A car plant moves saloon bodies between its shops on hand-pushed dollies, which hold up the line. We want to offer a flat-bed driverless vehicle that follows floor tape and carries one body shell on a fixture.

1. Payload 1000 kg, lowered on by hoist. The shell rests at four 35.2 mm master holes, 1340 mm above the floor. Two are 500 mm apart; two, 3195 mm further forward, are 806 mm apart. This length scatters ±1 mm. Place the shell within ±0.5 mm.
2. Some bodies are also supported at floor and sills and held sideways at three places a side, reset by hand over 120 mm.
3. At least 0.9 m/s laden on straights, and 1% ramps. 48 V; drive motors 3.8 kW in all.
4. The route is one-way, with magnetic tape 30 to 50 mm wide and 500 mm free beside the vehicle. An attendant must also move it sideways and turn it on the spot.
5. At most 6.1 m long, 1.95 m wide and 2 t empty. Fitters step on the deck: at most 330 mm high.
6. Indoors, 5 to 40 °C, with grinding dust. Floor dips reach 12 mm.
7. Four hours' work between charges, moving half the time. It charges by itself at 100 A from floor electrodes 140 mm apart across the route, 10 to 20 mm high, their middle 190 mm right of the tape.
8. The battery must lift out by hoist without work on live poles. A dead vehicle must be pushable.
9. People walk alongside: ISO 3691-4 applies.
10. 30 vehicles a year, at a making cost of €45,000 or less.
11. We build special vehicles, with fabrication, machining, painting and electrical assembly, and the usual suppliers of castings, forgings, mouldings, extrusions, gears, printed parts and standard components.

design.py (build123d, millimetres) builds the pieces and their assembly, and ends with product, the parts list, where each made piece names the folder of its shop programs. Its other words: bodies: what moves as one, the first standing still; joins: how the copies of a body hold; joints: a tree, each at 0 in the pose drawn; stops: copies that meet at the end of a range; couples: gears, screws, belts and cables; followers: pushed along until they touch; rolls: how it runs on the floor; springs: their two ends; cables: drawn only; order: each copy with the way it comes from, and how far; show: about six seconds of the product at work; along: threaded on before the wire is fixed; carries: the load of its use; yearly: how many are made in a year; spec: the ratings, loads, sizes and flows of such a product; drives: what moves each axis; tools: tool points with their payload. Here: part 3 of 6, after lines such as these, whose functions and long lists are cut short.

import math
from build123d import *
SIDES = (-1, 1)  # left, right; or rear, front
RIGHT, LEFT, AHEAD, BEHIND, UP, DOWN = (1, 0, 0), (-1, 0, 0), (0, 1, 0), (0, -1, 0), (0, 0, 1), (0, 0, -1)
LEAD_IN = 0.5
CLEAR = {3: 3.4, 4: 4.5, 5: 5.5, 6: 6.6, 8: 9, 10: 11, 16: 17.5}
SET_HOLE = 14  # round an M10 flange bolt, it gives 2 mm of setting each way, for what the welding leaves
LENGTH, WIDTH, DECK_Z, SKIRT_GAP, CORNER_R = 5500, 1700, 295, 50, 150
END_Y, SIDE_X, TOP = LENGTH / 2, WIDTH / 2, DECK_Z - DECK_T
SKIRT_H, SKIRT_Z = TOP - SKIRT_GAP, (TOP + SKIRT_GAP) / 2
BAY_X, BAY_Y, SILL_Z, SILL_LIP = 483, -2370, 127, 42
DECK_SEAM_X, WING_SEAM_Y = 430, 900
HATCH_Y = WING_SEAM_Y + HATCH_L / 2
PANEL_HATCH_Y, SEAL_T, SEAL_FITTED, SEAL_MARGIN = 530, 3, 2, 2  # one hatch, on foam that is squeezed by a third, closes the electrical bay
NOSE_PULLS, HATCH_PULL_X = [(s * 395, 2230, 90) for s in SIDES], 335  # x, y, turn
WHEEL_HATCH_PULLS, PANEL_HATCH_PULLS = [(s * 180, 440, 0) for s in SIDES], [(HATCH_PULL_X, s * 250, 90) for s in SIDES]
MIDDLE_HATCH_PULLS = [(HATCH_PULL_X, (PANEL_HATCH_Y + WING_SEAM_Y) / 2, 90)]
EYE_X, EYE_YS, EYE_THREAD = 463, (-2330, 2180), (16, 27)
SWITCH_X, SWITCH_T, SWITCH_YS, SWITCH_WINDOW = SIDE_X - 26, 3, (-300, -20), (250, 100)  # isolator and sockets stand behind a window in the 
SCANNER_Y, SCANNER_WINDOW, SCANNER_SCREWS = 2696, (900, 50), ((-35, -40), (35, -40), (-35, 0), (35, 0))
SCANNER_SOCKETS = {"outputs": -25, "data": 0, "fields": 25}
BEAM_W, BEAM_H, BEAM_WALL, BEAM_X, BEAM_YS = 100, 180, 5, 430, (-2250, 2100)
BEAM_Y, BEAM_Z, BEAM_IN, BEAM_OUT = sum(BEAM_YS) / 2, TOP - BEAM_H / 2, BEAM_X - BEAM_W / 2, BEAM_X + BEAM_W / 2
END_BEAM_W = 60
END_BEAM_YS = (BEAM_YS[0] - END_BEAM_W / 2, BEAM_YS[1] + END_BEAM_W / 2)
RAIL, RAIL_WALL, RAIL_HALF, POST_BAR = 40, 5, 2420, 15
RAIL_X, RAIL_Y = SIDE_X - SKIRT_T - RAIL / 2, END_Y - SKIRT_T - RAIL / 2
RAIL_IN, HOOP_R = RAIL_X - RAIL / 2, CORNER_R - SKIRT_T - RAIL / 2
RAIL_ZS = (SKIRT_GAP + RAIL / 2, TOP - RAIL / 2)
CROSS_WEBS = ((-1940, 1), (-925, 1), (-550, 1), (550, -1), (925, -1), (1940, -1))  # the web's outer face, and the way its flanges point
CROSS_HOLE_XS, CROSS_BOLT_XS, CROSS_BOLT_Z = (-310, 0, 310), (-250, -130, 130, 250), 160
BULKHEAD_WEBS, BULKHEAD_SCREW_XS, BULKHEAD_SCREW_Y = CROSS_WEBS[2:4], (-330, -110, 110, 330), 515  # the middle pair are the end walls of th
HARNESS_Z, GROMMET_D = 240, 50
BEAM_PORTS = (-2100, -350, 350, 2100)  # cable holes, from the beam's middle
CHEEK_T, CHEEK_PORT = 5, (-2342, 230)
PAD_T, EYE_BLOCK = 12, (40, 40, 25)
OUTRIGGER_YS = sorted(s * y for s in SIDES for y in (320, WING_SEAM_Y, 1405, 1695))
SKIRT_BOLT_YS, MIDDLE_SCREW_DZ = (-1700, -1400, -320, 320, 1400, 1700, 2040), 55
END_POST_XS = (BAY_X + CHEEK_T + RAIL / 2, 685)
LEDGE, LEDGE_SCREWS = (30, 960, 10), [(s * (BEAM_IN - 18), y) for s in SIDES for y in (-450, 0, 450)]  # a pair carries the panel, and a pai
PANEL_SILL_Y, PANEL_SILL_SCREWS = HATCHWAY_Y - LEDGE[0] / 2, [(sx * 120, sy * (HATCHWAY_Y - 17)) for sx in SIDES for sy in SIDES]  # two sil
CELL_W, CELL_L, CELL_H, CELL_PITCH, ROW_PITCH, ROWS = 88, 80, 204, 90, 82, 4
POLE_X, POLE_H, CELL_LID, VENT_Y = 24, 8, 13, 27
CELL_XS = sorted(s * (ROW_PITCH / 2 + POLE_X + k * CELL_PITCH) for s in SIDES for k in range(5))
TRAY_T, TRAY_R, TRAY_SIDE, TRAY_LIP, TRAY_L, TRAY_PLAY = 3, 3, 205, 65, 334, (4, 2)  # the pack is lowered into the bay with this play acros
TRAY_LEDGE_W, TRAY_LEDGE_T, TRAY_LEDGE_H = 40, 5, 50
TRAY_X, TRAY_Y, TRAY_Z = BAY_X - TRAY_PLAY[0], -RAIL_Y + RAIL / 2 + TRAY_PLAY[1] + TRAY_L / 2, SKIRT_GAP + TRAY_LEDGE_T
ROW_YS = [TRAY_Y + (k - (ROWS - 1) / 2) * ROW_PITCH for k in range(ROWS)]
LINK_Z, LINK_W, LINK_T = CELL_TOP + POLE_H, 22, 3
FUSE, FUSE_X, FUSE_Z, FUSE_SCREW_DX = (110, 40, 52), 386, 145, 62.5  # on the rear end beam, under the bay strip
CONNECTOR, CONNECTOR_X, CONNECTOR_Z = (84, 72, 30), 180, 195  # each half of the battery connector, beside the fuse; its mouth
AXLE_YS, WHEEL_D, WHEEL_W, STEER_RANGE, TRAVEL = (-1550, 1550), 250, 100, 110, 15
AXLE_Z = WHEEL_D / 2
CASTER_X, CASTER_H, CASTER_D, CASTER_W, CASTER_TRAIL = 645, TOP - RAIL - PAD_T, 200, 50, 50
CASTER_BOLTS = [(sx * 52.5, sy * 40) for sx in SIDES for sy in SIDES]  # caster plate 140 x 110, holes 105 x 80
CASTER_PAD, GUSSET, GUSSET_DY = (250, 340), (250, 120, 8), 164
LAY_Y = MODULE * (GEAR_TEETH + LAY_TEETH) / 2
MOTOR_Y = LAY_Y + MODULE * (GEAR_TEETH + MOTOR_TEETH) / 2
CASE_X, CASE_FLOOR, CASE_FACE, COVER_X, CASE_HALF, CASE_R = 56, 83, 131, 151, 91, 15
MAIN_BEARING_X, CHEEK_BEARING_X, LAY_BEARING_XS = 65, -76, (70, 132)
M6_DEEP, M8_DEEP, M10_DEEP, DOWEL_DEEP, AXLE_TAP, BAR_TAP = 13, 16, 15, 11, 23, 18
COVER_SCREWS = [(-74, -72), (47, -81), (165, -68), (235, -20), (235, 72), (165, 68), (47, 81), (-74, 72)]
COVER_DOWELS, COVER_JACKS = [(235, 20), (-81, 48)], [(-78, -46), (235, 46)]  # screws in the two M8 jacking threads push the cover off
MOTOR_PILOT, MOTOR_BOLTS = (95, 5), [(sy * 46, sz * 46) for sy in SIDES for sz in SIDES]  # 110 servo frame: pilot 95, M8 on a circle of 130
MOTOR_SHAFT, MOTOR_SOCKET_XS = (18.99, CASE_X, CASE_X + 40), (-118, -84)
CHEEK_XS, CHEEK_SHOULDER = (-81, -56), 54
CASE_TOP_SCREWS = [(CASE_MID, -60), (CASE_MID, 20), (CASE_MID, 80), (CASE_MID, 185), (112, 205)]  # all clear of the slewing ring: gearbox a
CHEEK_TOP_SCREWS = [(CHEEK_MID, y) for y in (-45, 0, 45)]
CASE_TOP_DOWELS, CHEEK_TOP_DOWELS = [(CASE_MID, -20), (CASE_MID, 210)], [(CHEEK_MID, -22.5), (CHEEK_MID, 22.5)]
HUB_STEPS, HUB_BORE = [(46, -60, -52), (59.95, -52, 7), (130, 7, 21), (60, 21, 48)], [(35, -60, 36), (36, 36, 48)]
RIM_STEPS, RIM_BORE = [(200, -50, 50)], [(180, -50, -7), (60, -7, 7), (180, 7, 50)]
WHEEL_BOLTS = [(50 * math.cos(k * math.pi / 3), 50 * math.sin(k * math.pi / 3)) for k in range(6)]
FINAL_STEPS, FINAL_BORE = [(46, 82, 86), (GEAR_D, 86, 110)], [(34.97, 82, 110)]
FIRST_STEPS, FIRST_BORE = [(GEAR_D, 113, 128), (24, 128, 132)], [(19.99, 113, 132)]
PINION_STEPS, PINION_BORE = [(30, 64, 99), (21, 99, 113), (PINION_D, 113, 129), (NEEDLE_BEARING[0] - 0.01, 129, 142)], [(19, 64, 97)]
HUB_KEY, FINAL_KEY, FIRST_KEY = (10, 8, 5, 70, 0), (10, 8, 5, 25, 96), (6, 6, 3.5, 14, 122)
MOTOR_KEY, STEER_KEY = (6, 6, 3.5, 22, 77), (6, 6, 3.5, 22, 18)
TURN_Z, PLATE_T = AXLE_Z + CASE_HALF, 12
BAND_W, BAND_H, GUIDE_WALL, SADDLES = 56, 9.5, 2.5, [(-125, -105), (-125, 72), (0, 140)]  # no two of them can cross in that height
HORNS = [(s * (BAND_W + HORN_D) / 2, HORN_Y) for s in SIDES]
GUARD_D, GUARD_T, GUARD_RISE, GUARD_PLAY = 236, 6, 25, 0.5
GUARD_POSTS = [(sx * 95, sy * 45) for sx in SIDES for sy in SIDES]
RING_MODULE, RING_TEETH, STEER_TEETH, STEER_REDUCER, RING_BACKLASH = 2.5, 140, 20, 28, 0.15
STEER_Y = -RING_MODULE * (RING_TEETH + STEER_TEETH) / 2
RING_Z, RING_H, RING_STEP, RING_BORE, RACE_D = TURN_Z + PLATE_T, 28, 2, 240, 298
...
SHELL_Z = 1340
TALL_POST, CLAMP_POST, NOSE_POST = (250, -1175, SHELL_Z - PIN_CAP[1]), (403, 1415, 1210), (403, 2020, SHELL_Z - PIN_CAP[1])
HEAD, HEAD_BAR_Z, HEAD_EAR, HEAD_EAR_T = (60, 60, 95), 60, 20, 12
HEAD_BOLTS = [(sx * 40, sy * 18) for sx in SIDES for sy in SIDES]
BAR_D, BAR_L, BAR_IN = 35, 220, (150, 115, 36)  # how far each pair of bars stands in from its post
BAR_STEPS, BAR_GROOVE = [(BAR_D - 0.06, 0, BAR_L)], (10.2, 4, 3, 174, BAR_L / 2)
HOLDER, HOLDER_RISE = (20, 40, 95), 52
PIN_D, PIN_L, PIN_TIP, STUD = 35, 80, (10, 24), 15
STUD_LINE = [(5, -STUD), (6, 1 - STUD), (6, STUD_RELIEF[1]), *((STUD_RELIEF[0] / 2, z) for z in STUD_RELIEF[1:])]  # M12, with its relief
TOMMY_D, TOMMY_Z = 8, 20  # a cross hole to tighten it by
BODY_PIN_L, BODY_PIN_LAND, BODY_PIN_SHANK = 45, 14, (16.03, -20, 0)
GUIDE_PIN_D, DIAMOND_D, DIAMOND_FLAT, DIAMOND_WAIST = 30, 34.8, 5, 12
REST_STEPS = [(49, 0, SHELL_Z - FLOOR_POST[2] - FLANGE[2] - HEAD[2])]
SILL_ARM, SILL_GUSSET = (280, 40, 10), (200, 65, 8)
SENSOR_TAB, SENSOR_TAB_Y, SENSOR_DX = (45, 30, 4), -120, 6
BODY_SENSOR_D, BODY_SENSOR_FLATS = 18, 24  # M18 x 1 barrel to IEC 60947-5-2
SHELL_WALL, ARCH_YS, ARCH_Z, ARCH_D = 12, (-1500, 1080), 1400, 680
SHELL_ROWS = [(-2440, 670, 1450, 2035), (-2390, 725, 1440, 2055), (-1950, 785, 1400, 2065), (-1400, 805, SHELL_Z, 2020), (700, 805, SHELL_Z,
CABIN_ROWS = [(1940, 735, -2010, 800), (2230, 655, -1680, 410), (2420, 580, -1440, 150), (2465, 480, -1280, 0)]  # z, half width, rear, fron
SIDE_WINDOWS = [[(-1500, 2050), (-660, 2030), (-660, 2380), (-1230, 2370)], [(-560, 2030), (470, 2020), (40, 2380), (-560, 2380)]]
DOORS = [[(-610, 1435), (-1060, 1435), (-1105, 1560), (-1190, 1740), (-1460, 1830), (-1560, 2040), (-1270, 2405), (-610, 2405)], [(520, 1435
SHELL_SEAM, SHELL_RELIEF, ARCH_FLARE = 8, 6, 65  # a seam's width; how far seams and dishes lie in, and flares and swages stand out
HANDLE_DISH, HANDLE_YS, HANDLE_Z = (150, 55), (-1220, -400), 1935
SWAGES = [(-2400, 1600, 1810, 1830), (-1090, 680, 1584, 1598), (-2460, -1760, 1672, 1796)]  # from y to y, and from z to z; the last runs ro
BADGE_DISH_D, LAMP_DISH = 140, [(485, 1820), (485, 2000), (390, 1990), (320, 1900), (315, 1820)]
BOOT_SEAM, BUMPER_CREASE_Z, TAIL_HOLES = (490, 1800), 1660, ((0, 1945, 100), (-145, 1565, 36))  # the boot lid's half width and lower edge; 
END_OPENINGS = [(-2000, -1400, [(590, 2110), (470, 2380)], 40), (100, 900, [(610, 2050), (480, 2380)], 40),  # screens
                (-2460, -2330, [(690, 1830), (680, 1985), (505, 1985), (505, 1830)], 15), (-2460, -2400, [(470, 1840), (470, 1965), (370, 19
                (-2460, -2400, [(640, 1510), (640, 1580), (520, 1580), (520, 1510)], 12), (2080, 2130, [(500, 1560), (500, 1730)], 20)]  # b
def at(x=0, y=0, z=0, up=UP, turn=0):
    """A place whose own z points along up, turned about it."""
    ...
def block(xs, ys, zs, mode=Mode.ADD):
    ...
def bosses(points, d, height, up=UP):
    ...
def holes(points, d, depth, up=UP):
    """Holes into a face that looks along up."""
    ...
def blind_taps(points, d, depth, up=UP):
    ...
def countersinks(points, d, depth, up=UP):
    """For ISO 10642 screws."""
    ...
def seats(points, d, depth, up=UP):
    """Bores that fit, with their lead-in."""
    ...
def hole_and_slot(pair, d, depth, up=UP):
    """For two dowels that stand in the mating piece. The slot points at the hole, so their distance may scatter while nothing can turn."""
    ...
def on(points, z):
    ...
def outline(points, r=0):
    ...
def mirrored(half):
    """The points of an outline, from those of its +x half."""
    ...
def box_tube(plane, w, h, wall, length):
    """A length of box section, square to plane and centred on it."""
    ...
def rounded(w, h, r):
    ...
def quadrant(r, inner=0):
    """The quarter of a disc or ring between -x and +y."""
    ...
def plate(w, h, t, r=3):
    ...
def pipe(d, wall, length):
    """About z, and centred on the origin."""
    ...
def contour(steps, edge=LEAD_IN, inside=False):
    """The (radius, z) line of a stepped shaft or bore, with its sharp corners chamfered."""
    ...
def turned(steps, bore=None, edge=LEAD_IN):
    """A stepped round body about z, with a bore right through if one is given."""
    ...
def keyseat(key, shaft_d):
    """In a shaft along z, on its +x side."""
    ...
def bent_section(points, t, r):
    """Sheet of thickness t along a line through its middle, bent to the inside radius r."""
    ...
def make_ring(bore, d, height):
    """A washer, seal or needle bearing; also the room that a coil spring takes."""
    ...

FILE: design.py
# ---------------------------------------------------------------- swing arm

def make_sprung_plate():
    """The back of the welded arm. The motor cables leave toward the pivot through its slot, which the rear rib bridges."""
    with BuildPart() as body:
        extrude(outline(mirrored(SPRUNG_HALF), 10), PLATE_T, dir=UP)
        holes([(0, 0, PLATE_T)], SPRUNG_BORE, PLATE_T)
        block((-CHANNEL_W / 2, CHANNEL_W / 2), (REAR_RIB_YS[0], 0), (0, PLATE_T), Mode.SUBTRACT)
        for side in SIDES:
            extrude(Pos(side * SPRUNG_WINDOW_AT[0], SPRUNG_WINDOW_AT[1]) * rounded(*SPRUNG_WINDOW), PLATE_T, mode=Mode.SUBTRACT)
        holes([(0, 0, 0)], *RING_SEAT, DOWN)
        holes(on(CLAMP_HOLES, PLATE_T), CLEAR[8], PLATE_T)
        holes(on(LID_SCREWS, PLATE_T), 4, PLATE_T)
        countersinks(on(OUTER_BOLTS, PLATE_T), 8, PLATE_T)
        hole_and_slot(on(OUTER_DOWELS, PLATE_T), RING_DOWEL, PLATE_T)
        holes(on(FIXED_STOPS, PLATE_T), STOP_HOLE, PLATE_T)
    return body.part


def make_rear_rib():
    """A box from cheek to cheek, behind the circle that the turning plate sweeps."""
    w = REAR_RIB_YS[1] - REAR_RIB_YS[0]
    with BuildPart() as rib:
        box_tube(Plane.YZ, w, REAR_RIB_H, REAR_RIB_WALL, 2 * ARM_X)
        holes([(s * CENTRE_SCREW_DX, w / 2, CENTRE_SWITCH_Z - SPRUNG_Z + REAR_RIB_H / 2) for s in SIDES], 4, REAR_RIB_WALL, AHEAD)
    return rib.part


def make_front_rib():
    """A bar from cheek to cheek; the turning plate passes under it."""
    with BuildPart() as rib:
        Box(2 * ARM_X, FRONT_RIB_YS[1] - FRONT_RIB_YS[0], FRONT_RIB_H)
    return rib.part


def make_channel_liner():
    """Lies in the sprung plate's slot, level with the wheel's guard, and keeps the cables off the steel and the steering gears.
    Its rounded mouth catches in the bore, and its spout behind the rear rib."""
    half, mouth_x, back, gear_r = BAND_W / 2 + GUIDE_WALL, BAND_W / 2 + MOUTH_R, REAR_RIB_YS[0], RING_MODULE * (RING_TEETH + 2) / 2
    spout = at(0, back, GUIDE_WALL - SPOUT_R, RIGHT)
    with BuildPart() as liner:
        with BuildSketch():
            Circle(SPRUNG_BORE / 2 - GUARD_PLAY)
            Rectangle(2 * mouth_x, SPRUNG_BORE, align=(Align.CENTER, Align.MAX), mode=Mode.INTERSECT)
            Rectangle(2 * half, -back, align=(Align.CENTER, Align.MAX))
            Circle(RING_BORE / 2 - GUARD_PLAY, mode=Mode.SUBTRACT)
        extrude(amount=PLATE_T)
        with BuildSketch(Plane.XY.offset(GUIDE_WALL)):
            Rectangle(2 * mouth_x, -MOUTH_Y, align=(Align.CENTER, Align.MAX))
            with Locations(*((s * mouth_x, MOUTH_Y) for s in SIDES)):
                Circle(MOUTH_R, mode=Mode.SUBTRACT)
            Rectangle(BAND_W, -back, align=(Align.CENTER, Align.MAX))
        extrude(amount=BAND_H, mode=Mode.SUBTRACT)
        with BuildSketch():  # clears the ring gear
            Circle(gear_r + 1)
            Circle(RACE_D / 2 - 1, mode=Mode.SUBTRACT)
        extrude(amount=RING_SEAT[1], mode=Mode.SUBTRACT)
        extrude(spout * quadrant(SPOUT_R + BAND_H), half, both=True)
        extrude(spout * quadrant(SPOUT_R + BAND_H, SPOUT_R), BAND_W / 2, both=True, mode=Mode.SUBTRACT)
        extrude(spout * quadrant(SPOUT_R - GUIDE_WALL), BAND_W / 2, both=True, mode=Mode.SUBTRACT)
    return liner.part


def make_cable_lid():
    """Keeps the cables flat and side by side, and the liner in its slot."""
    with BuildPart() as lid:
        extrude(outline(mirrored(LID_HALF), 8), LID_T, dir=UP)
        holes(on(LID_SCREWS, LID_T), CLEAR[4], LID_T)
    return lid.part


def make_centre_switch():
    """Its back is on z = 0, and its lead leaves toward -x."""
    w, h, depth = CENTRE_SWITCH
    with BuildPart() as switch:
        plate(w, h, depth, 2)
        holes([(s * CENTRE_SCREW_DX, 0, depth) for s in SIDES], CLEAR[4], depth)
        holes([(s * CENTRE_SCREW_DX, 0, depth) for s in SIDES], 8, depth - CENTRE_SCREW_SEAT)
    return switch.part


def make_arm_cheek():
    """Its x and y are the unit's y and z. A screw of the pivot bearing and its key pass the larger hole."""
    with BuildPart() as cheek:
        extrude(outline(ARM_OUTLINE, 8), PLATE_T, dir=UP)
        holes([(PIVOT_Y, PIVOT_Z, PLATE_T)], PIVOT_BORE, PLATE_T)
        holes([(PIVOT_Y + PIVOT_BOLT_YS[1], PIVOT_Z, PLATE_T)], ARM_ACCESS_D, PLATE_T)
    return cheek.part


def make_arm_tube():
    """Keeps the two cheeks from twisting when the wheel pulls sideways."""
    with BuildPart() as tube:
        pipe(ARM_TUBE_D, ARM_TUBE_WALL, 2 * ARM_X)
    return tube.part


def make_stub_axle():
    """Its head is welded to the cheek, within the tube."""
    with BuildPart() as stub:
        turned(STUB_STEPS)
    return stub.part


def make_spring_shelf():
    with BuildPart() as shelf:
        extrude(Pos(0, sum(SHELF_YS) / 2) * rounded(SHELF_W, SHELF_YS[1] - SHELF_YS[0], 10), PLATE_T)
        holes([(0, 0, PLATE_T)], BOSS_STEPS[0][0] + 0.4, PLATE_T)
    return shelf.part

def make_spring_boss():
    """Centres the spring and is the bump stop. The hanger bolt in its thread is the droop stop; screwed 30 further in from above,
    the two bolts lift the wheel off the floor, and a dead vehicle can be pushed on its casters."""
    with BuildPart() as boss:
        turned(BOSS_STEPS)
        holes([(0, 0, BOSS_TOP)], 16, HANGER_THREAD)
        holes([(0, 0, BOSS_TOP - HANGER_THREAD)], CLEAR[16], BOSS_TOP)
    return boss.part


def make_pivot_housing():
    """With the outer ring, which aligns itself in it"""
    middle, ear, t = PIVOT_FLANGE
    lean = math.asin((middle - ear) / 2 / PIVOT_BOLT_YS[1])
    quarter = [(x + d / 2 * math.sin(lean), d / 2 * math.cos(lean)) for x, d in ((0, middle), (PIVOT_BOLT_YS[1], ear))]
    half = quarter + [(x, -y) for x, y in quarter[::-1]]
    with BuildPart() as housing:
        extrude(outline(half + [(-x, -y) for x, y in half]), t, dir=UP)
        bosses([(y, 0, 0) for y in PIVOT_BOLT_YS], ear, t)
        bosses([(0, 0, 0)], middle, PIVOT_BOSS_H)
        holes([(0, 0, PIVOT_BOSS_H)], PIVOT_RING[0] + 0.05, PIVOT_BOSS_H)
        holes([(y, 0, t) for y in PIVOT_BOLT_YS], 12, t)
    return housing.part


def pivot_set_screws(r):
    """Where the inner ring's set screws stand at this radius."""
    return [Rot(0, 0, turn) * at(0, r, PIVOT_SET_Z, AHEAD) for turn in PIVOT_SET_TURNS]


def make_pivot_ring():
    with BuildPart() as ring:
        turned([PIVOT_RING], [(PIVOT_BORE, *PIVOT_RING[1:])])
        with Locations(*pivot_set_screws(PIVOT_RING[0] / 2)):
            Cylinder(3, PIVOT_RING[0] / 2, mode=Mode.SUBTRACT)
    return ring.part


def make_suspension_spring():
    return make_ring(SPRING_D - 2 * SPRING_WIRE, SPRING_D, SPRING_FITTED)


# ---------------------------------------------------------------- casters, about their swivel axis

def make_caster_plate():
    with BuildPart() as top:
        extrude(Pos(0, 0, CASTER_H - 8) * outline([(-70, -55), (70, -55), (70, 55), (-70, 55)], 10), 8, dir=UP)
        turned([(40, CASTER_H - 35, CASTER_H - 30.05), (24, CASTER_H - 30.05, CASTER_H - 16), (84, CASTER_H - 16, CASTER_H - 8)])
        holes(on(CASTER_BOLTS, CASTER_H), CLEAR[10], 8)
    return top.part


def make_caster_fork():
    head, axle = CASTER_H - 16.02, (-CASTER_TRAIL, CASTER_D / 2)
    leg = outline([(30, head - 4), (-45, head - 4), (axle[0] - 26, axle[1] - 22), (axle[0] + 16, axle[1] - 22)], 4)
    with BuildPart() as fork:
        bosses([(0, 0, head - 14)], 92, 14)
        for side in SIDES:
            extrude(Plane.YZ.offset(side * (CASTER_W / 2 + 5.1)) * leg, 8, dir=(side, 0, 0))
        bosses([(-40, *axle)], 20, 80, RIGHT)
        holes([(0, 0, head)], 24.1, 14)
    return fork.part


def make_caster_wheel():
    with BuildPart() as wheel:
        Cylinder(CASTER_D / 2, CASTER_W)
        fillet(wheel.edges().filter_by(GeomType.CIRCLE), 6)
        for side in SIDES:
            holes([(0, 0, side * CASTER_W / 2)], CASTER_D - 50, 17, (0, 0, side))
        Cylinder(30, CASTER_W + 10)
        holes([(0, 0, CASTER_W)], 20.1, 2 * CASTER_W)
    return wheel.part


# ---------------------------------------------------------------- charging collector

def make_collector_bracket():
    """A U between the cross member, at +y, and the gear motor; the contact pins are on y = 0."""
    back = CROSS_WEBS[2][0] - COLLECTOR_Y
    front, half = back - BRACKET_L, BRACKET_T / 2
    with BuildPart() as bracket:
        extrude(Plane.YZ * bent_section([(front + half, BRACKET_FRONT), (front + half, half), (back - half, half), (back - half, BRACKET_BACK)], BRACKET_T, BRACKET_R), BRACKET_W / 2, both=True)
        for side in SIDES:
            block((side * BRACKET_EAR[0] / 2, side * BRACKET_W / 2), (front, front + BRACKET_T), (BRACKET_EAR[1], BRACKET_FRONT), Mode.SUBTRACT)
        holes([(s * PIN_DX, 0, BRACKET_T) for s in SIDES], CONTACT_BORE + 16, BRACKET_T)
        holes([(s * YOKE_ROD_DX, 0, BRACKET_T) for s in SIDES], RETURN_D + 4, BRACKET_T)
        holes([(0, s * GUIDE_SCREW_DY, BRACKET_T) for s in SIDES], CLEAR[8], BRACKET_T)
        holes([(x - COLLECTOR_X, back, CROSS_BOLT_Z - BRACKET_Z) for x in CROSS_BOLT_XS[2:]], CLEAR[8], BRACKET_T, AHEAD)
        holes([(0, front, CAM_Z - BRACKET_Z)], CAM_BORE + 10, BRACKET_T, BEHIND)
        holes([(x, front, CAM_Z - BRACKET_Z + z) for x, z in CAM_MOTOR_BOLTS], CLEAR[5], BRACKET_T, BEHIND)
    return bracket.part


def make_contact_guide():
    with BuildPart() as guide:
        Box(*CONTACT_GUIDE)
        seats([(s * PIN_DX, 0, -CONTACT_GUIDE[2] / 2) for s in SIDES], CONTACT_BORE, CONTACT_GUIDE[2], DOWN)
        seats([(s * YOKE_ROD_DX, 0, -CONTACT_GUIDE[2] / 2) for s in SIDES], YOKE_ROD_BORE, CONTACT_GUIDE[2], DOWN)
        holes([(0, s * GUIDE_SCREW_DY, CONTACT_GUIDE[2] / 2) for s in SIDES], 8, CONTACT_GUIDE[2])
    return guide.part


def make_contact_pin():
    """It gives way in the yoke against its spring; its lug is clamped between two nuts, metal to metal."""
    with BuildPart() as pin:
        turned(CONTACT_STEPS)
    return pin.part


def make_contact_yoke():
    with BuildPart() as yoke:
        Box(*YOKE)
        holes([(s * PIN_DX, 0, YOKE[2] / 2) for s in SIDES], YOKE_HOLE, YOKE[2])
        countersinks([(s * YOKE_ROD_DX, 0, YOKE[2] / 2) for s in SIDES], 6, YOKE[2])
    return yoke.part


def make_yoke_rod():
    with BuildPart() as rod:
        turned(YOKE_ROD_STEPS)
        blind_taps([(0, 0, 0)], 6, M6_DEEP)
    return rod.part


def make_contact_spring():
    return make_ring(CONTACT_SPRING_D - 2 * CONTACT_WIRE, CONTACT_SPRING_D, CONTACT_FITTED)


def make_return_spring():
    return make_ring(RETURN_D - 2 * RETURN_WIRE, RETURN_D, RETURN_FITTED)


def make_crank_disc():
    """Its bore is on z, and the crank pin at +y."""
    with BuildPart() as disc:
        turned(CAM_STEPS)
        seats([(0, 0, 0)], CAM_BORE, CAM_W, DOWN)
        seats([(0, THROW, CAM_W)], CAM_BORE, CAM_W)
        holes([(0, -CAM_D / 2, CAM_SET)], 6, CAM_D / 2, BEHIND)
    return disc.part


def make_crank_pin():
    """The ball bearing on its end rolls on the yoke."""
    with BuildPart() as pin:
        turned(CRANK_PIN_STEPS)
    return pin.part


def make_cam_motor():
    """Its face is on z = 0."""
    with BuildPart() as motor:
        extrude(Pos(0, 0, -44) * outline([(-32, -32), (32, -32), (32, 32), (-32, 32)], 6), 44, dir=UP)
        bosses([(32, 0, -24)], 40, 95, RIGHT)
        holes([(0, 0, 0)], CAM_BORE + 0.05, 36)
        holes(on(CAM_MOTOR_BOLTS, 0), 5, 12)
    return motor.part


def make_cam_shaft():
    with BuildPart() as shaft:
        turned([(CAM_BORE - 0.02, -35, CAM_SHAFT_L)])
        block((-6, 6), (-7, 1 - CAM_BORE / 2), (10, CAM_SHAFT_L), Mode.SUBTRACT)  # flat for the set screw
    return shaft.part


# ---------------------------------------------------------------- sensors and electrical panel

def make_sensor_plate():
    """Aluminium, so as not to disturb the tape's field; its slots set the height. y is the vehicle's up."""
    w, h, t = SENSOR_PLATE
    with BuildPart() as body:
        with BuildSketch():
            with Locations((0, CROSS_BOLT_Z + 20 - h / 2)):
                RectangleRounded(w, h, 6)
            with Locations(*((x, CROSS_BOLT_Z) for x in CROSS_BOLT_XS[1:3])):
                SlotCenterToCenter(12, CLEAR[8], rotation=90, mode=Mode.SUBTRACT)
        extrude(amount=t)
        holes([(s * SENSOR_SCREW_DX, SENSOR_SCREW_Z, t) for s in SIDES], 5, t)
    return body.part


def floor_sensor(width, depth):
    with BuildPart() as sensor:
        block((-width / 2, width / 2), (SENSOR_Z, SENSOR_SCREW_Z + 10), (0, depth))
        fillet(sensor.edges().filter_by(Axis.Z), 4)
        bosses([(0, SENSOR_SCREW_Z + 10, depth / 2)], 14, 14, AHEAD)  # M12 socket
        holes([(s * SENSOR_SCREW_DX, SENSOR_SCREW_Z, depth) for s in SIDES], CLEAR[5], depth)
    return sensor.part


def make_tape_sensor():
    return floor_sensor(220, 25)


def make_tag_reader():
    return floor_sensor(185, 45)


def make_scanner():
    with BuildPart() as scanner:
        plate(100, 100, 55, 8)
        turned([(78, 55, 100), (92, 100, 115)], edge=3)
        bosses([(x, -50, 28) for x in SCANNER_SOCKETS.values()], 14, 12, BEHIND)  # M12 sockets
        holes(on(SCANNER_SCREWS, 0), 5, 10, DOWN)
    return scanner.part


def unit_feet(name):
    (w, length, _), _, _ = GEAR_ON_PANEL[name]
    return [(sx * (w / 2 - 10), sy * (length + FOOT_OVER) / 2) for sx in SIDES for sy in SIDES if w > 100 or sx == sy]


def panel_taps():
    return [(at(x, y, turn=turn) * Pos(*foot)).position for name, (_, places, _) in GEAR_ON_PANEL.items() for x, y, turn in places for foot in unit_feet(name)]


def make_electrical_panel():
    """The floor of the electrical bay. It is wired on the bench, and gives the drives' heat to the frame and the air below; its units are changed singly, through the hatch."""
    with BuildPart() as panel:
        plate(*PANEL, 10)
        holes(on(LEDGE_SCREWS + PANEL_SILL_SCREWS, PANEL[2]), CLEAR[6], PANEL[2])
        holes([(x, y, PANEL[2]) for x, y, _ in GEAR_ON_PANEL["Sounder"][1]], SOUNDER_MOUTH, PANEL[2])
        holes([(p.X, p.Y, PANEL[2]) for p in panel_taps()], 4, PANEL[2])
        holes([(BOARD_AT[0] + x, BOARD_AT[1] + y, PANEL[2]) for x, y in BOARD_HOLES], 3, PANEL[2])
    return panel.part


def make_panel_unit(name, fins=0):
    """A bought case on a foot plate, with its keyed sockets on top."""
    (w, length, h), _, sockets = GEAR_ON_PANEL[name]
    with BuildPart() as unit:
        plate(w, length + 2 * FOOT_OVER, FOOT_T)
        plate(w, length, h)
        for k in range(fins):
            for side in SIDES:
                block((side * (w / 2 - 7), side * w / 2), (-length / 2, length / 2), (8 + 7 * k, 12 + 7 * k), Mode.SUBTRACT)
        for x, y, d in sockets.values():
            bosses([(x, y, h)], d, SOCKET_H)
        holes(on(unit_feet(name), FOOT_T), CLEAR[4], FOOT_T)
    return unit.part


def make_sounder():
    """It covers a hole in the panel, and sounds down through it."""
    case = make_panel_unit("Sounder")
    with BuildPart() as sounder:
        add(case)
        holes([(0, 0, 0)], SOUNDER_MOUTH, 8, DOWN)
    return sounder.part


def make_interface_board():
    with BuildPart() as board:
        plate(*BOARD)
        holes(on(BOARD_HOLES, BOARD[2]), 3.2, BOARD[2])
    return board.part


# ---------------------------------------------------------------- fixture

def fixture_tube(plane, w, length, wall=TUBE_WALL):
    with BuildPart() as tube:
        box_tube(plane, w, TUBE, wall, length)
    return tube.part


def make_base_rail():
    return fixture_tube(Plane.XZ, TUBE, BASE_YS[1] - BASE_YS[0])


def make_table_rail():
    return fixture_tube(Plane.XZ, TUBE_WIDE, TABLE_YS[1] - TABLE_YS[0])


def make_raised_rail():
    return fixture_tube(Plane.XZ, TUBE_WIDE, RAISED_YS[1] - RAISED_YS[0])


def make_base_cross():
    return fixture_tube(Plane.YZ, TUBE, 2 * FIX_X - TUBE)


def make_table_cross():
    return fixture_tube(Plane.YZ, TUBE, 2 * WIDE_X - TUBE_WIDE)


def make_upright():
    return fixture_tube(Plane.XY, TUBE, TABLE_Z - BASE_Z - TUBE)


def make_tall_upright():
    return fixture_tube(Plane.XY, TUBE, RAISED_Z - BASE_Z - TUBE)


def make_front_brace():
    """A strap on the outside of each front bay, over welds that are dressed flush; the shell's weight pulls it."""
    with BuildPart() as brace:
        plate(math.dist(*BRACE_ENDS), *BRACE)
    return brace.part


def make_stop_dog():
    return fixture_tube(Plane.XY, TUBE, DOG_H)


def make_tow_block():
    with BuildPart() as body:
        Box(TOW_L, TUBE, TUBE)
        blind_taps([(TOW_PIN_X, 0, TUBE / 2)], 12, TOW_TAP)
    return body.part


def tube_cap(w):
    with BuildPart() as cap:
        plate(w - 2, TUBE - 2, CAP_T, 4)
    return cap.part


def make_square_cap():
    return tube_cap(TUBE)


def make_wide_cap():
    return tube_cap(TUBE_WIDE)


def make_seat():
    """The fixture's base rail lies on its tower and on the buffer."""
    y0, y1 = SEAT_ENDS
    with BuildPart() as seat:
        block((-SEAT_W / 2, SEAT_W / 2), (y0, y1), (0, SEAT_LEDGE))
        block((-SEAT_W / 2, SEAT_W / 2), SEAT_TOWER, (0, SEAT_H))
        holes(on(SEAT_BOLTS, SEAT_LEDGE), SET_HOLE, SEAT_LEDGE)
        holes([(0, BUFFER_Y, SEAT_LEDGE)], 10, SEAT_LEDGE)
        for side in SIDES:
            blind_taps([(side * SEAT_W / 2, y, SHOE_BOLT_Z - SEAT_Z) for y in SHOE_BOLT_YS], 10, M10_DEEP, (side, 0, 0))
    return seat.part


def make_buffer():
    """As the rail presses it, 2 mm down."""
    with BuildPart() as buffer:
        turned([(10, -16, 0), (BUFFER_D, 0, SEAT_H - SEAT_LEDGE)], edge=1.5)
    return buffer.part


def make_shoe():
    """Its x and y are the vehicle's y and z, from the bolts' height."""
    with BuildPart() as shoe:
        with BuildSketch():
            with Locations((SHOE_Y, SHOE[1] / 2 - 18)):
                RectangleRounded(SHOE[0], SHOE[1], 6)
        extrude(amount=SHOE[2])
        holes([(y, 0, SHOE[2]) for y in SHOE_BOLT_YS], SET_HOLE, SHOE[2])
    return shoe.part


def make_post_pad():
    with BuildPart() as pad:
        plate(*FOOT, PAD_T, 6)
        holes(on(FOOT_BOLTS, PAD_T), 10, PAD_T)
        holes(on(FOOT_DOWELS, PAD_T), PAD_DOWEL_HOLE, PAD_T)
    return pad.part


def make_post_foot():
    with BuildPart() as foot:
        plate(*FOOT, FOOT_PLATE_T, 6)
        holes(on(FOOT_BOLTS, FOOT_PLATE_T), SET_HOLE, FOOT_PLATE_T)
        holes(on(FOOT_DOWELS, FOOT_PLATE_T), FOOT_DOWEL, FOOT_PLATE_T)
        holes([(0, 0, FOOT_PLATE_T)], 12, FOOT_PLATE_T)  # vents the column, and lets a drift knock out a worn pin
    return foot.part


def foot_z(post):
    return RAISED_FOOT_Z if post[1] in TALL_YS else TABLE_FOOT_Z


def column_length(post):
    return post[2] - foot_z(post) - FOOT_PLATE_T


def column(post):
    return fixture_tube(Plane.XY, TUBE, column_length(post), POST_TUBE_WALL)


def make_tail_column():
    return column(TAIL_POST)


def make_axle_column():
    return column(AXLE_POST)


def make_floor_column():
    return column(FLOOR_POST)


def make_sill_column():
    return column(SILL_POST)


def make_tall_column():
    return column(TALL_POST)


def make_clamp_column():
    return column(CLAMP_POST)


def make_nose_column():
    return column(NOSE_POST)


def make_post_cap():
    with BuildPart() as cap:
        plate(POST_CAP[0], *POST_CAP, 5)
        holes([(0, 0, POST_CAP[1])], 12, POST_CAP[1])
    return cap.part


def make_pin_cap():
    """The shell rests on it."""
    size, h = PIN_CAP
    with BuildPart() as cap:
        block((-size / 2, size / 2), (-size / 2, size / 2), (0, h))
        seats([(0, 0, h)], round(BODY_PIN_SHANK[0]), h)
    return cap.part


def make_post_flange():
    with BuildPart() as flange:
        plate(*FLANGE, 5)
        holes(on(HEAD_BOLTS, FLANGE[2]), 8, FLANGE[2])
    return flange.part


def make_slide_head():
    """The bar slides along x, and the knob's screw at -y locks it."""
    with BuildPart() as head:
        block((-HEAD[0] / 2, HEAD[0] / 2), (-HEAD[1] / 2, HEAD[1] / 2), (0, HEAD[2]))
        for side in SIDES:
            block((side * HEAD[0] / 2, side * (HEAD[0] / 2 + HEAD_EAR)), (-HEAD[1] / 2, HEAD[1] / 2), (0, HEAD_EAR_T))
        seats([(HEAD[0] / 2, 0, HEAD_BAR_Z)], BAR_D, HEAD[0], RIGHT)
        holes([(0, -HEAD[1] / 2, HEAD_BAR_Z)], 10, HEAD[1] / 2, BEHIND)
        holes([(0, 0, HEAD[2])], 12, HEAD[2] - HEAD_BAR_Z)
        holes(on(HEAD_BOLTS, HEAD_EAR_T), CLEAR[8], HEAD_EAR_T)
    return head.part


def make_slide_bar():
    """The knob's screw runs in its groove, and keeps the holder upright."""
    with BuildPart() as bar:
        turned(BAR_STEPS)
        keyseat(BAR_GROOVE, BAR_D)
        for z, up in ((0, DOWN), (BAR_L, UP)):
            blind_taps([(0, 0, z)], 10, BAR_TAP, up)
    return bar.part


def make_pin_holder():
    """Screwed to the bar's end, which is at +x, on z = 0."""
    t, w, h = HOLDER
    with BuildPart() as holder:
        block((-t, 0), (-w / 2, w / 2), (-w / 2 - 2, h - w / 2 - 2))
        holes([(0, 0, HOLDER_RISE)], 12, t, RIGHT)
        countersinks([(-t, 0, 0)], 10, t, LEFT)
    return holder.part


def pin_line(d=PIN_D):
    return [*STUD_LINE, (d / 2 - 0.5, 0), (d / 2, 0.5), (d / 2, PIN_L - PIN_TIP[1]), (PIN_TIP[0] / 2, PIN_L)]


def make_locating_pin():
    with BuildPart() as pin:
        revolve(Plane.XZ * outline([(0, -STUD), *pin_line(), (0, PIN_L)]), Axis.Z)
        holes([(PIN_D / 2, 0, TOMMY_Z)], TOMMY_D, PIN_D, RIGHT)
    return pin.part


def body_pin_line(d, stock=0):
    """Its shank is pressed into the post's cap; stock is left on both diameters for grinding."""
    shank, z0, _ = BODY_PIN_SHANK
    r, shank_r = (d + stock) / 2, (shank + stock) / 2
    return [(shank_r - LEAD_IN, z0), (shank_r, z0 + LEAD_IN), (shank_r, 0), (r - LEAD_IN, 0), (r, LEAD_IN), (r, BODY_PIN_LAND), (PIN_TIP[0] / 2, BODY_PIN_L)]


def diamond():
    """Leaves two lands, at -x and +x."""
    x = math.sqrt(DIAMOND_D ** 2 - DIAMOND_FLAT ** 2) / 2 / (1 - DIAMOND_FLAT / 2 / DIAMOND_WAIST)
    return outline([(x, 0), (0, DIAMOND_WAIST), (-x, 0), (0, -DIAMOND_WAIST)])


def body_pin(d, relieved=False):
    with BuildPart() as pin:
        revolve(Plane.XZ * outline([(0, BODY_PIN_SHANK[1]), *body_pin_line(d), (0, BODY_PIN_L)]), Axis.Z)
        if relieved:
            extrude(diamond(), BODY_PIN_L, both=True, mode=Mode.INTERSECT)
    return pin.part


def make_round_pin():
    return body_pin(PIN_D)


def make_diamond_pin():
    return body_pin(DIAMOND_D, relieved=True)


def make_guide_pin():
    return body_pin(GUIDE_PIN_D)


def make_rest_rod():
    with BuildPart() as rod:
        revolve(Plane.XZ * outline([(0, -STUD), *STUD_LINE, *contour(REST_STEPS), (0, REST_STEPS[0][2])]), Axis.Z)
        holes([(REST_STEPS[0][0] / 2, 0, TOMMY_Z)], TOMMY_D, REST_STEPS[0][0], RIGHT)
    return rod.part


def make_sill_arm():
    with BuildPart() as arm:
        block((-TUBE / 2, SILL_ARM[0] - TUBE / 2), (-SILL_ARM[1] / 2, SILL_ARM[1] / 2), (0, SILL_ARM[2]))
    return arm.part


def make_sill_gusset():
    with BuildPart() as gusset:
        extrude(outline([(0, 0), (0, -SILL_GUSSET[1]), (10, -SILL_GUSSET[1]), (SILL_GUSSET[0], -6), (SILL_GUSSET[0], 0)]), SILL_GUSSET[2], dir=UP)
    return gusset.part


def make_clamp_knob():
    """DIN 6336 star knob; the tip of its screw is on the origin."""
    with BuildPart() as knob:
        turned([(10, 0, 24), (18, 24, 34), (44, 34, 46)], edge=1)
        with Locations((0, 0, 40)), PolarLocations(25, 7):
            Cylinder(7, 12, mode=Mode.SUBTRACT)
    return knob.part


def make_clamp_lever():
    with BuildPart() as lever:
        turned([(12, -STUD, 0), (26, 0, 26)], edge=1.5)
        with Locations(Pos(0, 0, 16) * Rot(0, 55, 0)):
            Cone(7, 6, 90, align=(Align.CENTER, Align.CENTER, Align.MIN))
    return lever.part


def make_sensor_tab():
    with BuildPart() as tab:
        plate(*SENSOR_TAB, 2)
        holes([(SENSOR_DX, 0, SENSOR_TAB[2])], BODY_SENSOR_D + 0.5, SENSOR_TAB[2])
    return tab.part


def make_body_sensor():
    with BuildPart() as sensor:
        turned([(BODY_SENSOR_D, -40, 0), (BODY_SENSOR_FLATS, 0, 5), (BODY_SENSOR_D, 5, 12)])
    return sensor.part


def shell_skin(wall):
    """The saloon's outside, or with a wall the room within it."""
    with BuildPart() as skin:
        sections = []
        for k, (y, half, z0, z1) in enumerate(SHELL_ROWS):
            w, y = half - wall, y + wall * ((k == 0) - (k == len(SHELL_ROWS) - 1))
            side = [(w - 60, z0 + wall), (w, z0 + 190), (w, z1 - 220), (w - 65, z1 - wall)]
            sections.append(Plane.XZ.offset(-y) * outline(side + [(-x, z) for x, z in side[::-1]], 70 - wall))
        loft(sections, ruled=True)
        sections = []
        for z, half, y0, y1 in CABIN_ROWS:
            sections.append(Pos(0, 0, z - wall) * outline([(wall - half, y0 + wall), (half - wall, y0 + wall), (half - wall, y1 - wall), (wall - half, y1 - wall)], 130 - wall))
        loft(sections, ruled=True)
        for y, side in ((y, s) for y in ARCH_YS for s in SIDES):
            holes([(side * 900, y, ARCH_Z)], ARCH_D + 2 * wall, 360 + wall, (side, 0, 0))
    return skin.part


def side_relief():
    """What stands out of the shell's sides: the flares of the wheel arches, and the swages."""
    with BuildSketch() as marks:
        with Locations(*((y, ARCH_Z) for y in ARCH_YS)):
            Circle(ARCH_D / 2 + ARCH_FLARE)
            Rectangle(2 * ARCH_D, ARCH_D, align=(Align.CENTER, Align.MAX), mode=Mode.SUBTRACT)
        for y0, y1, z0, z1 in SWAGES:
            with Locations((y0, z0)):
                Rectangle(y1 - y0, z1 - z0, align=(Align.MIN, Align.MIN))
        with Locations(*((y, ARCH_Z) for y in ARCH_YS)):
            Circle(ARCH_D / 2 + SHELL_RELIEF, mode=Mode.SUBTRACT)
    proud = shell_skin(-SHELL_RELIEF)
    with BuildPart() as relief:
        add(proud)
        extrude(Plane.YZ * marks.sketch, 900, both=True, mode=Mode.INTERSECT)
    return relief.part


def side_seams():
    """What is sunk into them: the doors' seams, and the dishes of their handles."""
    with BuildSketch() as marks:
        for door in (outline(points, 40) for points in DOORS):
            add(offset(door, SHELL_SEAM / 2, mode=Mode.PRIVATE) - offset(door, -SHELL_SEAM / 2, mode=Mode.PRIVATE))
        with Locations(*((y, HANDLE_Z) for y in HANDLE_YS)):
            SlotOverall(*HANDLE_DISH)
    under = shell_skin(SHELL_RELIEF)
    with BuildPart() as seams:
        for side in SIDES:
            extrude(Plane.YZ.offset(side * 560) * marks.sketch, 340, dir=(side, 0, 0))
        add(under, mode=Mode.SUBTRACT)
    return seams.part


def make_body_shell():
    """The load, a four-door saloon's body in white"""
    outside, relief, seams, room = shell_skin(0), side_relief(), side_seams(), shell_skin(SHELL_WALL)
    with BuildPart() as shell:
        add(outside)
        add(relief)
        add(seams, mode=Mode.SUBTRACT)
        add(room, mode=Mode.SUBTRACT)
        for window in SIDE_WINDOWS:
            extrude(Plane.YZ * outline(window, 35), 900, both=True, mode=Mode.SUBTRACT)
        for y0, y1, half, r in END_OPENINGS:
            for points in ([half + [(-x, z) for x, z in half[::-1]]] if len(half) == 2 else [half, [(-x, z) for x, z in half]]):
                extrude(Plane.XZ.offset(-y0) * outline(points, r), y1 - y0, dir=AHEAD, mode=Mode.SUBTRACT)
        tail, (boot_x, boot_z) = SHELL_ROWS[0][0], BOOT_SEAM
        for x, z, d in TAIL_HOLES:
            holes([(x, tail, z)], d, 40, BEHIND)
        holes([(TAIL_HOLES[0][0], tail, TAIL_HOLES[0][1])], BADGE_DISH_D, SHELL_RELIEF, BEHIND)
        for side in SIDES:
            extrude(Plane.XZ.offset(-tail) * outline([(side * x, z) for x, z in LAMP_DISH], 15), SHELL_RELIEF, dir=AHEAD, mode=Mode.SUBTRACT)
        for xs, zs in (((-800, 800), (BUMPER_CREASE_Z - 12, BUMPER_CREASE_Z + 12)), ((-boot_x, boot_x), (boot_z - 4, boot_z + 4)), *(((s * boot_x - 4, s * boot_x + 4), (boot_z - 4, 2100)) for s in SIDES)):
            block(xs, (tail, tail + 5), zs, Mode.SUBTRACT)
        holes([(s * x, y, SHELL_Z) for x, y, _ in (TALL_POST, NOSE_POST) for s in SIDES], PIN_D + 0.2, 2 * SHELL_WALL, DOWN)  # master holes
    return shell.part


# ---------------------------------------------------------------- where each copy stands

def standing(x, y, z, way):
    """For a piece whose y is up and whose z points ahead (way 1) or behind (-1)."""
    return at(x, y, z, (0, way, 0), 180 * (way > 0))


def facing(side, x, y=0, z=0):
    """On that side of the vehicle, with its own +x outward."""
    return at(side * x, y, z, turn=180 * (side < 0))


def outward(side, x, y=0, z=0):
    """On that side of the vehicle, with its own z outward."""
    return at(side * x, y, z, (side, 0, 0))


def sidelong(side, x, t, y=0, z=0):
    """A flat piece of thickness t that stands along the vehicle, with its inner face at x."""
    return at(x if side > 0 else -x - t, y, z, RIGHT)


def turned_over(side, z, t, x=0, y=0):
    """A flat piece that lies as drawn on the right, and upside down on the left."""
    return at(x, y, z) if side > 0 else Pos(-x, y, z + t) * Rot(0, 180, 0)


def in_units(*places):
    return [unit * place for unit in UNITS for place in places]


def in_gearboxes(*places):
    return in_units(*(GEARBOX * place for place in places))


def at_springs(z):
    return in_units(*(Pos(s * ARM_MID, SPRING_Y, z) for s in SIDES))


def key_place(key, bore):
    return at(bore[0][0] / 2 - key[2], 0, key[4], RIGHT)


def on_posts(posts, z, points=((0, 0),)):
    """On the left and the right one of each post; z gives the height from the post's sizes."""
    return [at(s * post[0] + x, post[1] + y, z(post)) for post in posts for s in SIDES for x, y in points]


def bar_z(post):
    return post[2] + FLANGE[2] + HEAD_BAR_Z


UNITS = [at(0, AXLE_YS[0], turn=180), at(0, AXLE_YS[1])]  # the traction motors lie toward the ends
GEARBOX, WHEEL, LAYSHAFT, MOTOR = at(0, 0, AXLE_Z, RIGHT), Rot(0, 0, 180), Pos(LAY_Y, 0, 0), Pos(MOTOR_Y, 0, 0)
STEER_MOTOR = at(0, STEER_Y, TURN_Z)
CASTERS = [at(s * CASTER_X, y) for y in AXLE_YS for s in SIDES]
CORNERS = [(s, end) for end in SIDES for s in SIDES]
PIVOTS = in_units(*(at(s * (BEAM_IN - PIVOT_PAD[2]), PIVOT_Y, PIVOT_Z, (-s, 0, 0), 180 * (s > 0)) for s in SIDES))  # z inward from the pad, y up
WHEEL_HATCHES = [at(0, end * HATCH_Y, TOP, turn=180 * (end < 0)) for end in SIDES]
MIDDLE_HATCHES, PANEL_HATCH = [at(0, y, TOP) for y in (-PANEL_HATCH_Y - WING_SEAM_Y, 0)], at(0, 0, TOP + SEAL_FITTED)

PULLS_IN = {"Wheel hatch": WHEEL_HATCH_PULLS, "Middle hatch": MIDDLE_HATCH_PULLS, "Panel hatch": PANEL_HATCH_PULLS, "Nose plate": NOSE_PULLS}
SEATS = [at(s * SEAT_X, y, SEAT_Z) for y in SEAT_YS for s in SIDES]
SENSOR_WEBS = [standing(0, y, 0, -way) for y, way in (CROSS_WEBS[0], CROSS_WEBS[5], CROSS_WEBS[3])]
TAB = at((TUBE_WIDE + SENSOR_TAB[0]) / 2 - WIDE_X, SENSOR_TAB_Y, TABLE_Z)
COLLECTOR = at(COLLECTOR_X, COLLECTOR_Y)
CAM_MOTOR = standing(COLLECTOR_X, CROSS_WEBS[2][0] - BRACKET_L, CAM_Z, 1)
CAM = standing(COLLECTOR_X, CAM_Y, CAM_Z, 1)
SLIDE_POSTS, PIN_POSTS = (TAIL_POST, AXLE_POST, FLOOR_POST), (TALL_POST, NOSE_POST)
POSTS = {"Tail column": TAIL_POST, "Axle column": AXLE_POST, "Floor column": FLOOR_POST, "Sill column": SILL_POST, "Tall column": TALL_POST, "Clamp column": CLAMP_POST, "Nose column": NOSE_POST}
HOLDERS = [facing(s, post[0] - inward, post[1], bar_z(post)) for post, inward in zip(SLIDE_POSTS, BAR_IN) for s in SIDES]
HANDLES = [holder * Pos(BAR_L, 0, 0) * Rot(0, 180, 0) for holder in HOLDERS[4:]]  # holders that hang down from the outer end
# The links run to and fro: the rows are joined on the left, right and left, and both main poles are on the right; so every second row is turned round
END_POLE_X = CELL_XS[-1] + POLE_X
SHORT_LINKS = [((a + b) / 2, y, 0) for y in ROW_YS for a, b in zip(CELL_XS, CELL_XS[1:]) if a * b > 0]
LONG_LINKS = [(0, y, 0) for y in ROW_YS] + [((-1, 1, -1)[k] * END_POLE_X, ROW_YS[k] + ROW_PITCH / 2, 90) for k in range(ROWS - 1)]
LUGS = [at(END_POLE_X, ROW_YS[0], LINK_Z, turn=-35), at(END_POLE_X, ROW_YS[-1], LINK_Z, turn=15)]  # minus, plus
TERMINAL_LINKS = [link for link in SHORT_LINKS if link[0] > CELL_XS[-2] and link[1] in (ROW_YS[0], ROW_YS[-1])]
BATTERY_FUSE = standing(FUSE_X, END_BEAM_YS[0] - END_BEAM_W / 2, FUSE_Z, -1)
BATTERY_CONNECTOR = standing(CONNECTOR_X, END_BEAM_YS[0] - END_BEAM_W / 2, CONNECTOR_Z, -1)
CENTRE_SWITCH_AT = standing(0, REAR_RIB_YS[1], CENTRE_SWITCH_Z, 1)
CONTACT_LUGS = [COLLECTOR * Pos(s * PIN_DX, 0, YOKE_Z + YOKE[2] + JAM_NUT_H) for s in SIDES]
BEAM_PORT_YS = [BEAM_Y + y for y in BEAM_PORTS]

PLACES = {
    # frame
    "Main beam": [facing(s, BEAM_X, BEAM_Y, BEAM_Z) for s in SIDES],
    "End beam": [at(0, y, BEAM_Z) for y in END_BEAM_YS],
    "Beam cap": [outward(s, RAIL_IN, y, BEAM_Z - RAIL / 2) for y in END_BEAM_YS for s in SIDES],
    "Cross member": [standing(0, y, BEAM_Z, way) for y, way in CROSS_WEBS if (y, way) not in BULKHEAD_WEBS],
    **{name: [standing(0, y, BEAM_Z, way)] for name, (y, way) in zip(("Rear bulkhead", "Front bulkhead"), BULKHEAD_WEBS)},
    "Top rail": [facing(s, RAIL_X, 0, RAIL_ZS[1]) for s in SIDES],
    "Low rail": [facing(s, RAIL_X, 0, RAIL_ZS[0]) for s in SIDES],
    "End hoop": [at(0, -RAIL_Y, RAIL_ZS[0], turn=180), at(0, RAIL_Y, RAIL_ZS[0]), at(0, RAIL_Y, RAIL_ZS[1])],
    "Half hoop": [at(0, -RAIL_Y, RAIL_ZS[1], turn=180), at(0, -RAIL_Y, RAIL_ZS[1], DOWN)],
    "Outrigger": [at(s * (BEAM_OUT + RAIL_IN) / 2, y, RAIL_ZS[1]) for s in SIDES for y in OUTRIGGER_YS],
    "Skirt post": [facing(s, RAIL_X + (RAIL - POST_BAR) / 2, y, SKIRT_Z) for s in SIDES for y in SKIRT_BOLT_YS],
    "Middle post": [facing(s, RAIL_X, 0, SKIRT_Z) for s in SIDES],
    "End post": [at(s * x, end * RAIL_Y, SKIRT_Z, turn=90 * end) for s, end in CORNERS for x in END_POST_XS],
    "Bay cheek": [sidelong(s, BAY_X, CHEEK_T) for s in SIDES],
    "Tray ledge": [at(s * (BAY_X - TRAY_LEDGE_W / 2), TRAY_Y + TRAY_L / 2 + TRAY_PLAY[1] + TRAY_LEDGE_T, SKIRT_GAP) for s in SIDES],
    "Caster pad": [facing(s, CASTER_X, y, CASTER_H) for y in AXLE_YS for s in SIDES],
    "Caster gusset": [facing(s, BEAM_OUT, y + dy * GUSSET_DY, CASTER_H) * at(0, GUSSET[2] / 2, 0, BEHIND) for y in AXLE_YS for s in SIDES for dy in SIDES],
    "Pivot pad": [pivot * Pos(0, 0, -PIVOT_PAD[2] / 2) for pivot in PIVOTS],
    "Spring bracket": in_units(*(turned_over(s, SPRING_TOP, PAD_T, ARM_MID, SPRING_Y) for s in SIDES)),
    "Spring cup": at_springs(SPRING_TOP - CUP[2] / 2),
    "Seat pad": [turned_over(s, TOP, PAD_T, BEAM_X, y + SEAT_PAD_DY) for y in SEAT_YS for s in SIDES],
    "Eye block": [at(s * EYE_X, y, TOP - EYE_BLOCK[2] / 2) for y in EYE_YS for s in SIDES],
    "Panel ledge": [facing(s, BEAM_IN - LEDGE[0] / 2, 0, TOP - BEAM_H + LEDGE[2] / 2) for s in SIDES],
    "Panel sill": [at(0, end * PANEL_SILL_Y, TOP - BEAM_H + LEDGE[2] / 2, turn=180 * (end < 0)) for end in SIDES],
    "Hatch ledge": [facing(s, BEAM_IN - LEDGE[0] / 2, end * HATCH_Y, TOP - LEDGE[2] / 2) for s, end in CORNERS],
    "Switch plate": [outward(1, SWITCH_X - SWITCH_T, 0, SKIRT_Z)],
    "Scanner shelf": [at(0, SCANNER_Y, SKIRT_GAP + RAIL)],
    "Conduit": [at(s * BEAM_X, y, HARNESS_Z, (0, end, 0)) for end, y in zip(SIDES, END_BEAM_YS) for s in SIDES if (s, end) != (1, 1)],
    "Grommet": [*(at(-BEAM_IN, y, HARNESS_Z, RIGHT) for y in BEAM_PORT_YS), *(at(BEAM_IN, y, HARNESS_Z, LEFT) for y in BEAM_PORT_YS[1:3]),
                *(outward(1, BEAM_OUT, y, HARNESS_Z) for y in BEAM_PORT_YS[1:3]), outward(-1, BEAM_OUT, BEAM_PORT_YS[2], HARNESS_Z),
                *(outward(s, BAY_X + CHEEK_T, *CHEEK_PORT) for s in SIDES),
                *(at(x, y, HARNESS_Z, (0, -way, 0)) for x, (y, way) in [*((0, web) for web in CROSS_WEBS[1:5]), (CROSS_HOLE_XS[2], CROSS_WEBS[2])])],
    # casters
    "Caster plate": CASTERS,
    "Caster fork": CASTERS,
    "Caster wheel": [caster * at(0, -CASTER_TRAIL, CASTER_D / 2, RIGHT) for caster in CASTERS],
    "Caster bolt": [caster * at(x, y, CASTER_H - 8, DOWN) for caster in CASTERS for x, y in CASTER_BOLTS],
    # traction
    "Gear case": in_gearboxes(Pos()),
    "Gear cover": in_gearboxes(Pos()),
    "Cover dowel": in_gearboxes(*(Pos(*p, CASE_FACE - 10) for p in COVER_DOWELS)),
    "Cover screw": in_gearboxes(*(Pos(*p, COVER_X) for p in COVER_SCREWS)),
    "Wheel cheek": in_gearboxes(Pos()),
    "Main outer ring": in_gearboxes(Pos(0, 0, MAIN_BEARING_X)),
    "Main inner ring": in_gearboxes(Pos(0, 0, MAIN_BEARING_X)),
    "Cheek outer ring": in_gearboxes(Pos(0, 0, CHEEK_BEARING_X)),
    "Cheek inner ring": in_gearboxes(Pos(0, 0, CHEEK_BEARING_X)),
    "Lay outer ring": in_gearboxes(*(Pos(LAY_Y, 0, x) for x in LAY_BEARING_XS)),
    "Lay inner ring": in_gearboxes(*(Pos(LAY_Y, 0, x) for x in LAY_BEARING_XS)),
    "Axle seal": in_gearboxes(Pos(0, 0, CASE_X)),
    "Axle": in_gearboxes(WHEEL),
    "Axle washer": in_gearboxes(Pos(0, 0, CHEEK_XS[0])),
    "Axle screw": in_gearboxes(at(0, 0, CHEEK_XS[0], DOWN)),
    "Hub key": in_gearboxes(WHEEL * key_place(HUB_KEY, HUB_BORE)),
    "Wheel hub": in_gearboxes(WHEEL),
    "Wheel rim": in_gearboxes(WHEEL),
    "Tyre": in_gearboxes(WHEEL),
    "Wheel screw": in_gearboxes(*(at(*p, RIM_BORE[1][1], DOWN) for p in WHEEL_BOLTS)),
    "Final key": in_gearboxes(WHEEL * key_place(FINAL_KEY, FINAL_BORE)),
    "Final gear": in_gearboxes(WHEEL),
    "Layshaft": in_gearboxes(LAYSHAFT),
    "First key": in_gearboxes(LAYSHAFT * key_place(FIRST_KEY, FIRST_BORE)),
    "First gear": in_gearboxes(LAYSHAFT),
    "Motor pinion": in_gearboxes(MOTOR),
    "Motor key": in_gearboxes(MOTOR * key_place(MOTOR_KEY, PINION_BORE)),
    "Pinion set screw": in_gearboxes(MOTOR * at(-MOTOR_SHAFT[0] / 2 - 6, 0, MOTOR_KEY[4], LEFT)),
    "Needle bearing": in_gearboxes(MOTOR * Pos(0, 0, CASE_FACE)),
    "Traction stator": in_gearboxes(MOTOR),
    "Traction rotor": in_gearboxes(MOTOR),
    "Traction brake": in_gearboxes(MOTOR),
    "Traction encoder": in_gearboxes(MOTOR),
    "Motor screw": in_gearboxes(*(MOTOR * at(*p, CASE_X - 12, DOWN) for p in MOTOR_BOLTS)),
    # steering
    "Turning plate": in_units(Pos(0, 0, TURN_Z)),
    "Plate dowel": in_units(*(Pos(*p, TURN_Z - 10) for p in CASE_TOP_DOWELS + CHEEK_TOP_DOWELS)),
    "Plate screw": in_units(*(Pos(*p, RING_Z) for p in CASE_TOP_SCREWS + CHEEK_TOP_SCREWS)),
    "Inner dowel": in_units(*(Pos(*p, RING_Z - 10) for p in INNER_DOWELS)),
    "Turning stop": in_units(Pos(*TURNING_STOP, TURN_Z)),
    "Cable saddle": in_units(*(at(*p, TURN_Z, DOWN) for p in SADDLES)),
    "Saddle screw": in_units(*(at(*p, TURN_Z - 2, DOWN) for p in SADDLES)),
    "Steering reducer": in_units(STEER_MOTOR),
    "Steering output": in_units(STEER_MOTOR),
    "Steering stator": in_units(STEER_MOTOR),
    "Steering rotor": in_units(STEER_MOTOR),
    "Steering encoder": in_units(STEER_MOTOR),
    "Reducer screw": in_units(*(STEER_MOTOR * at(*p, -STEER_FLANGE[1], DOWN) for p in STEER_BOLTS)),
    "Steering key": in_units(STEER_MOTOR * key_place(STEER_KEY, STEER_BORE)),
    "Steering pinion": in_units(STEER_MOTOR),
    "Pinion washer": in_units(STEER_MOTOR * Pos(0, 0, STEER_BORE[0][2])),
    "Pinion screw": in_units(STEER_MOTOR * Pos(0, 0, STEER_BORE[0][2] + 2)),
    "Slewing ring": in_units(Pos(0, 0, RING_Z)),
    "Ring gear": in_units(Pos(0, 0, RING_Z)),
    "Ring screw": in_units(*(Pos(*p, RING_Z + RING_H - 9) for p in INNER_BOLTS)),
    "Guard standoff": in_units(*(Pos(*p, RING_Z) for p in GUARD_POSTS)),
    "Wheel guard": in_units(Pos(0, 0, RING_Z + GUARD_RISE)),
    "Guard screw": in_units(*(Pos(*p, RING_Z + GUARD_RISE + GUARD_T) for p in GUARD_POSTS)),
    "Cable chute": in_units(Pos(0, 0, RING_Z + GUARD_RISE + GUARD_T)),
    "Chute screw": in_units(*(Pos(*p, RING_Z + GUARD_RISE + GUARD_T + BAND_H) for p in HORNS)),
    # suspension
    "Sprung plate": in_units(Pos(0, 0, SPRUNG_Z)),
    "Sprung screw": in_units(*(Pos(*p, SPRUNG_Z + PLATE_T) for p in OUTER_BOLTS)),
    "Outer dowel": in_units(*(Pos(*p, SPRUNG_Z + RING_SEAT[1] - 10) for p in OUTER_DOWELS)),
    "Fixed stop": in_units(*(Pos(*p, SPRUNG_Z + PLATE_T - STOP_PIN[1]) for p in FIXED_STOPS)),
    "Arm cheek": in_units(*(sidelong(s, ARM_X, PLATE_T) for s in SIDES)),
    "Arm tube": in_units(at(0, PIVOT_Y, PIVOT_Z, RIGHT)),
    "Rear rib": in_units(Pos(0, sum(REAR_RIB_YS) / 2, SPRUNG_Z - REAR_RIB_H / 2)),
    "Front rib": in_units(Pos(0, sum(FRONT_RIB_YS) / 2, SPRUNG_Z - FRONT_RIB_H / 2)),
    "Channel liner": in_units(Pos(0, 0, SPRUNG_Z)),
    "Cable lid": in_units(Pos(0, 0, SPRUNG_Z + PLATE_T)),
    "Lid screw": in_units(*(Pos(*p, SPRUNG_Z + PLATE_T + LID_T) for p in LID_SCREWS)),
    "Centre switch": in_units(CENTRE_SWITCH_AT),
    "Centre switch screw": in_units(*(CENTRE_SWITCH_AT * Pos(s * CENTRE_SCREW_DX, 0, CENTRE_SCREW_SEAT) for s in SIDES)),
    "Stub axle": in_units(*(outward(s, ARM_X, PIVOT_Y, PIVOT_Z) for s in SIDES)),
    "Spring shelf": at_springs(SPRING_Z - PLATE_T),
    "Spring boss": at_springs(SPRING_Z),
    "Suspension spring": at_springs(SPRING_Z),
    "Hanger bolt": at_springs(HANGER_Z),
    "Pivot housing": PIVOTS,
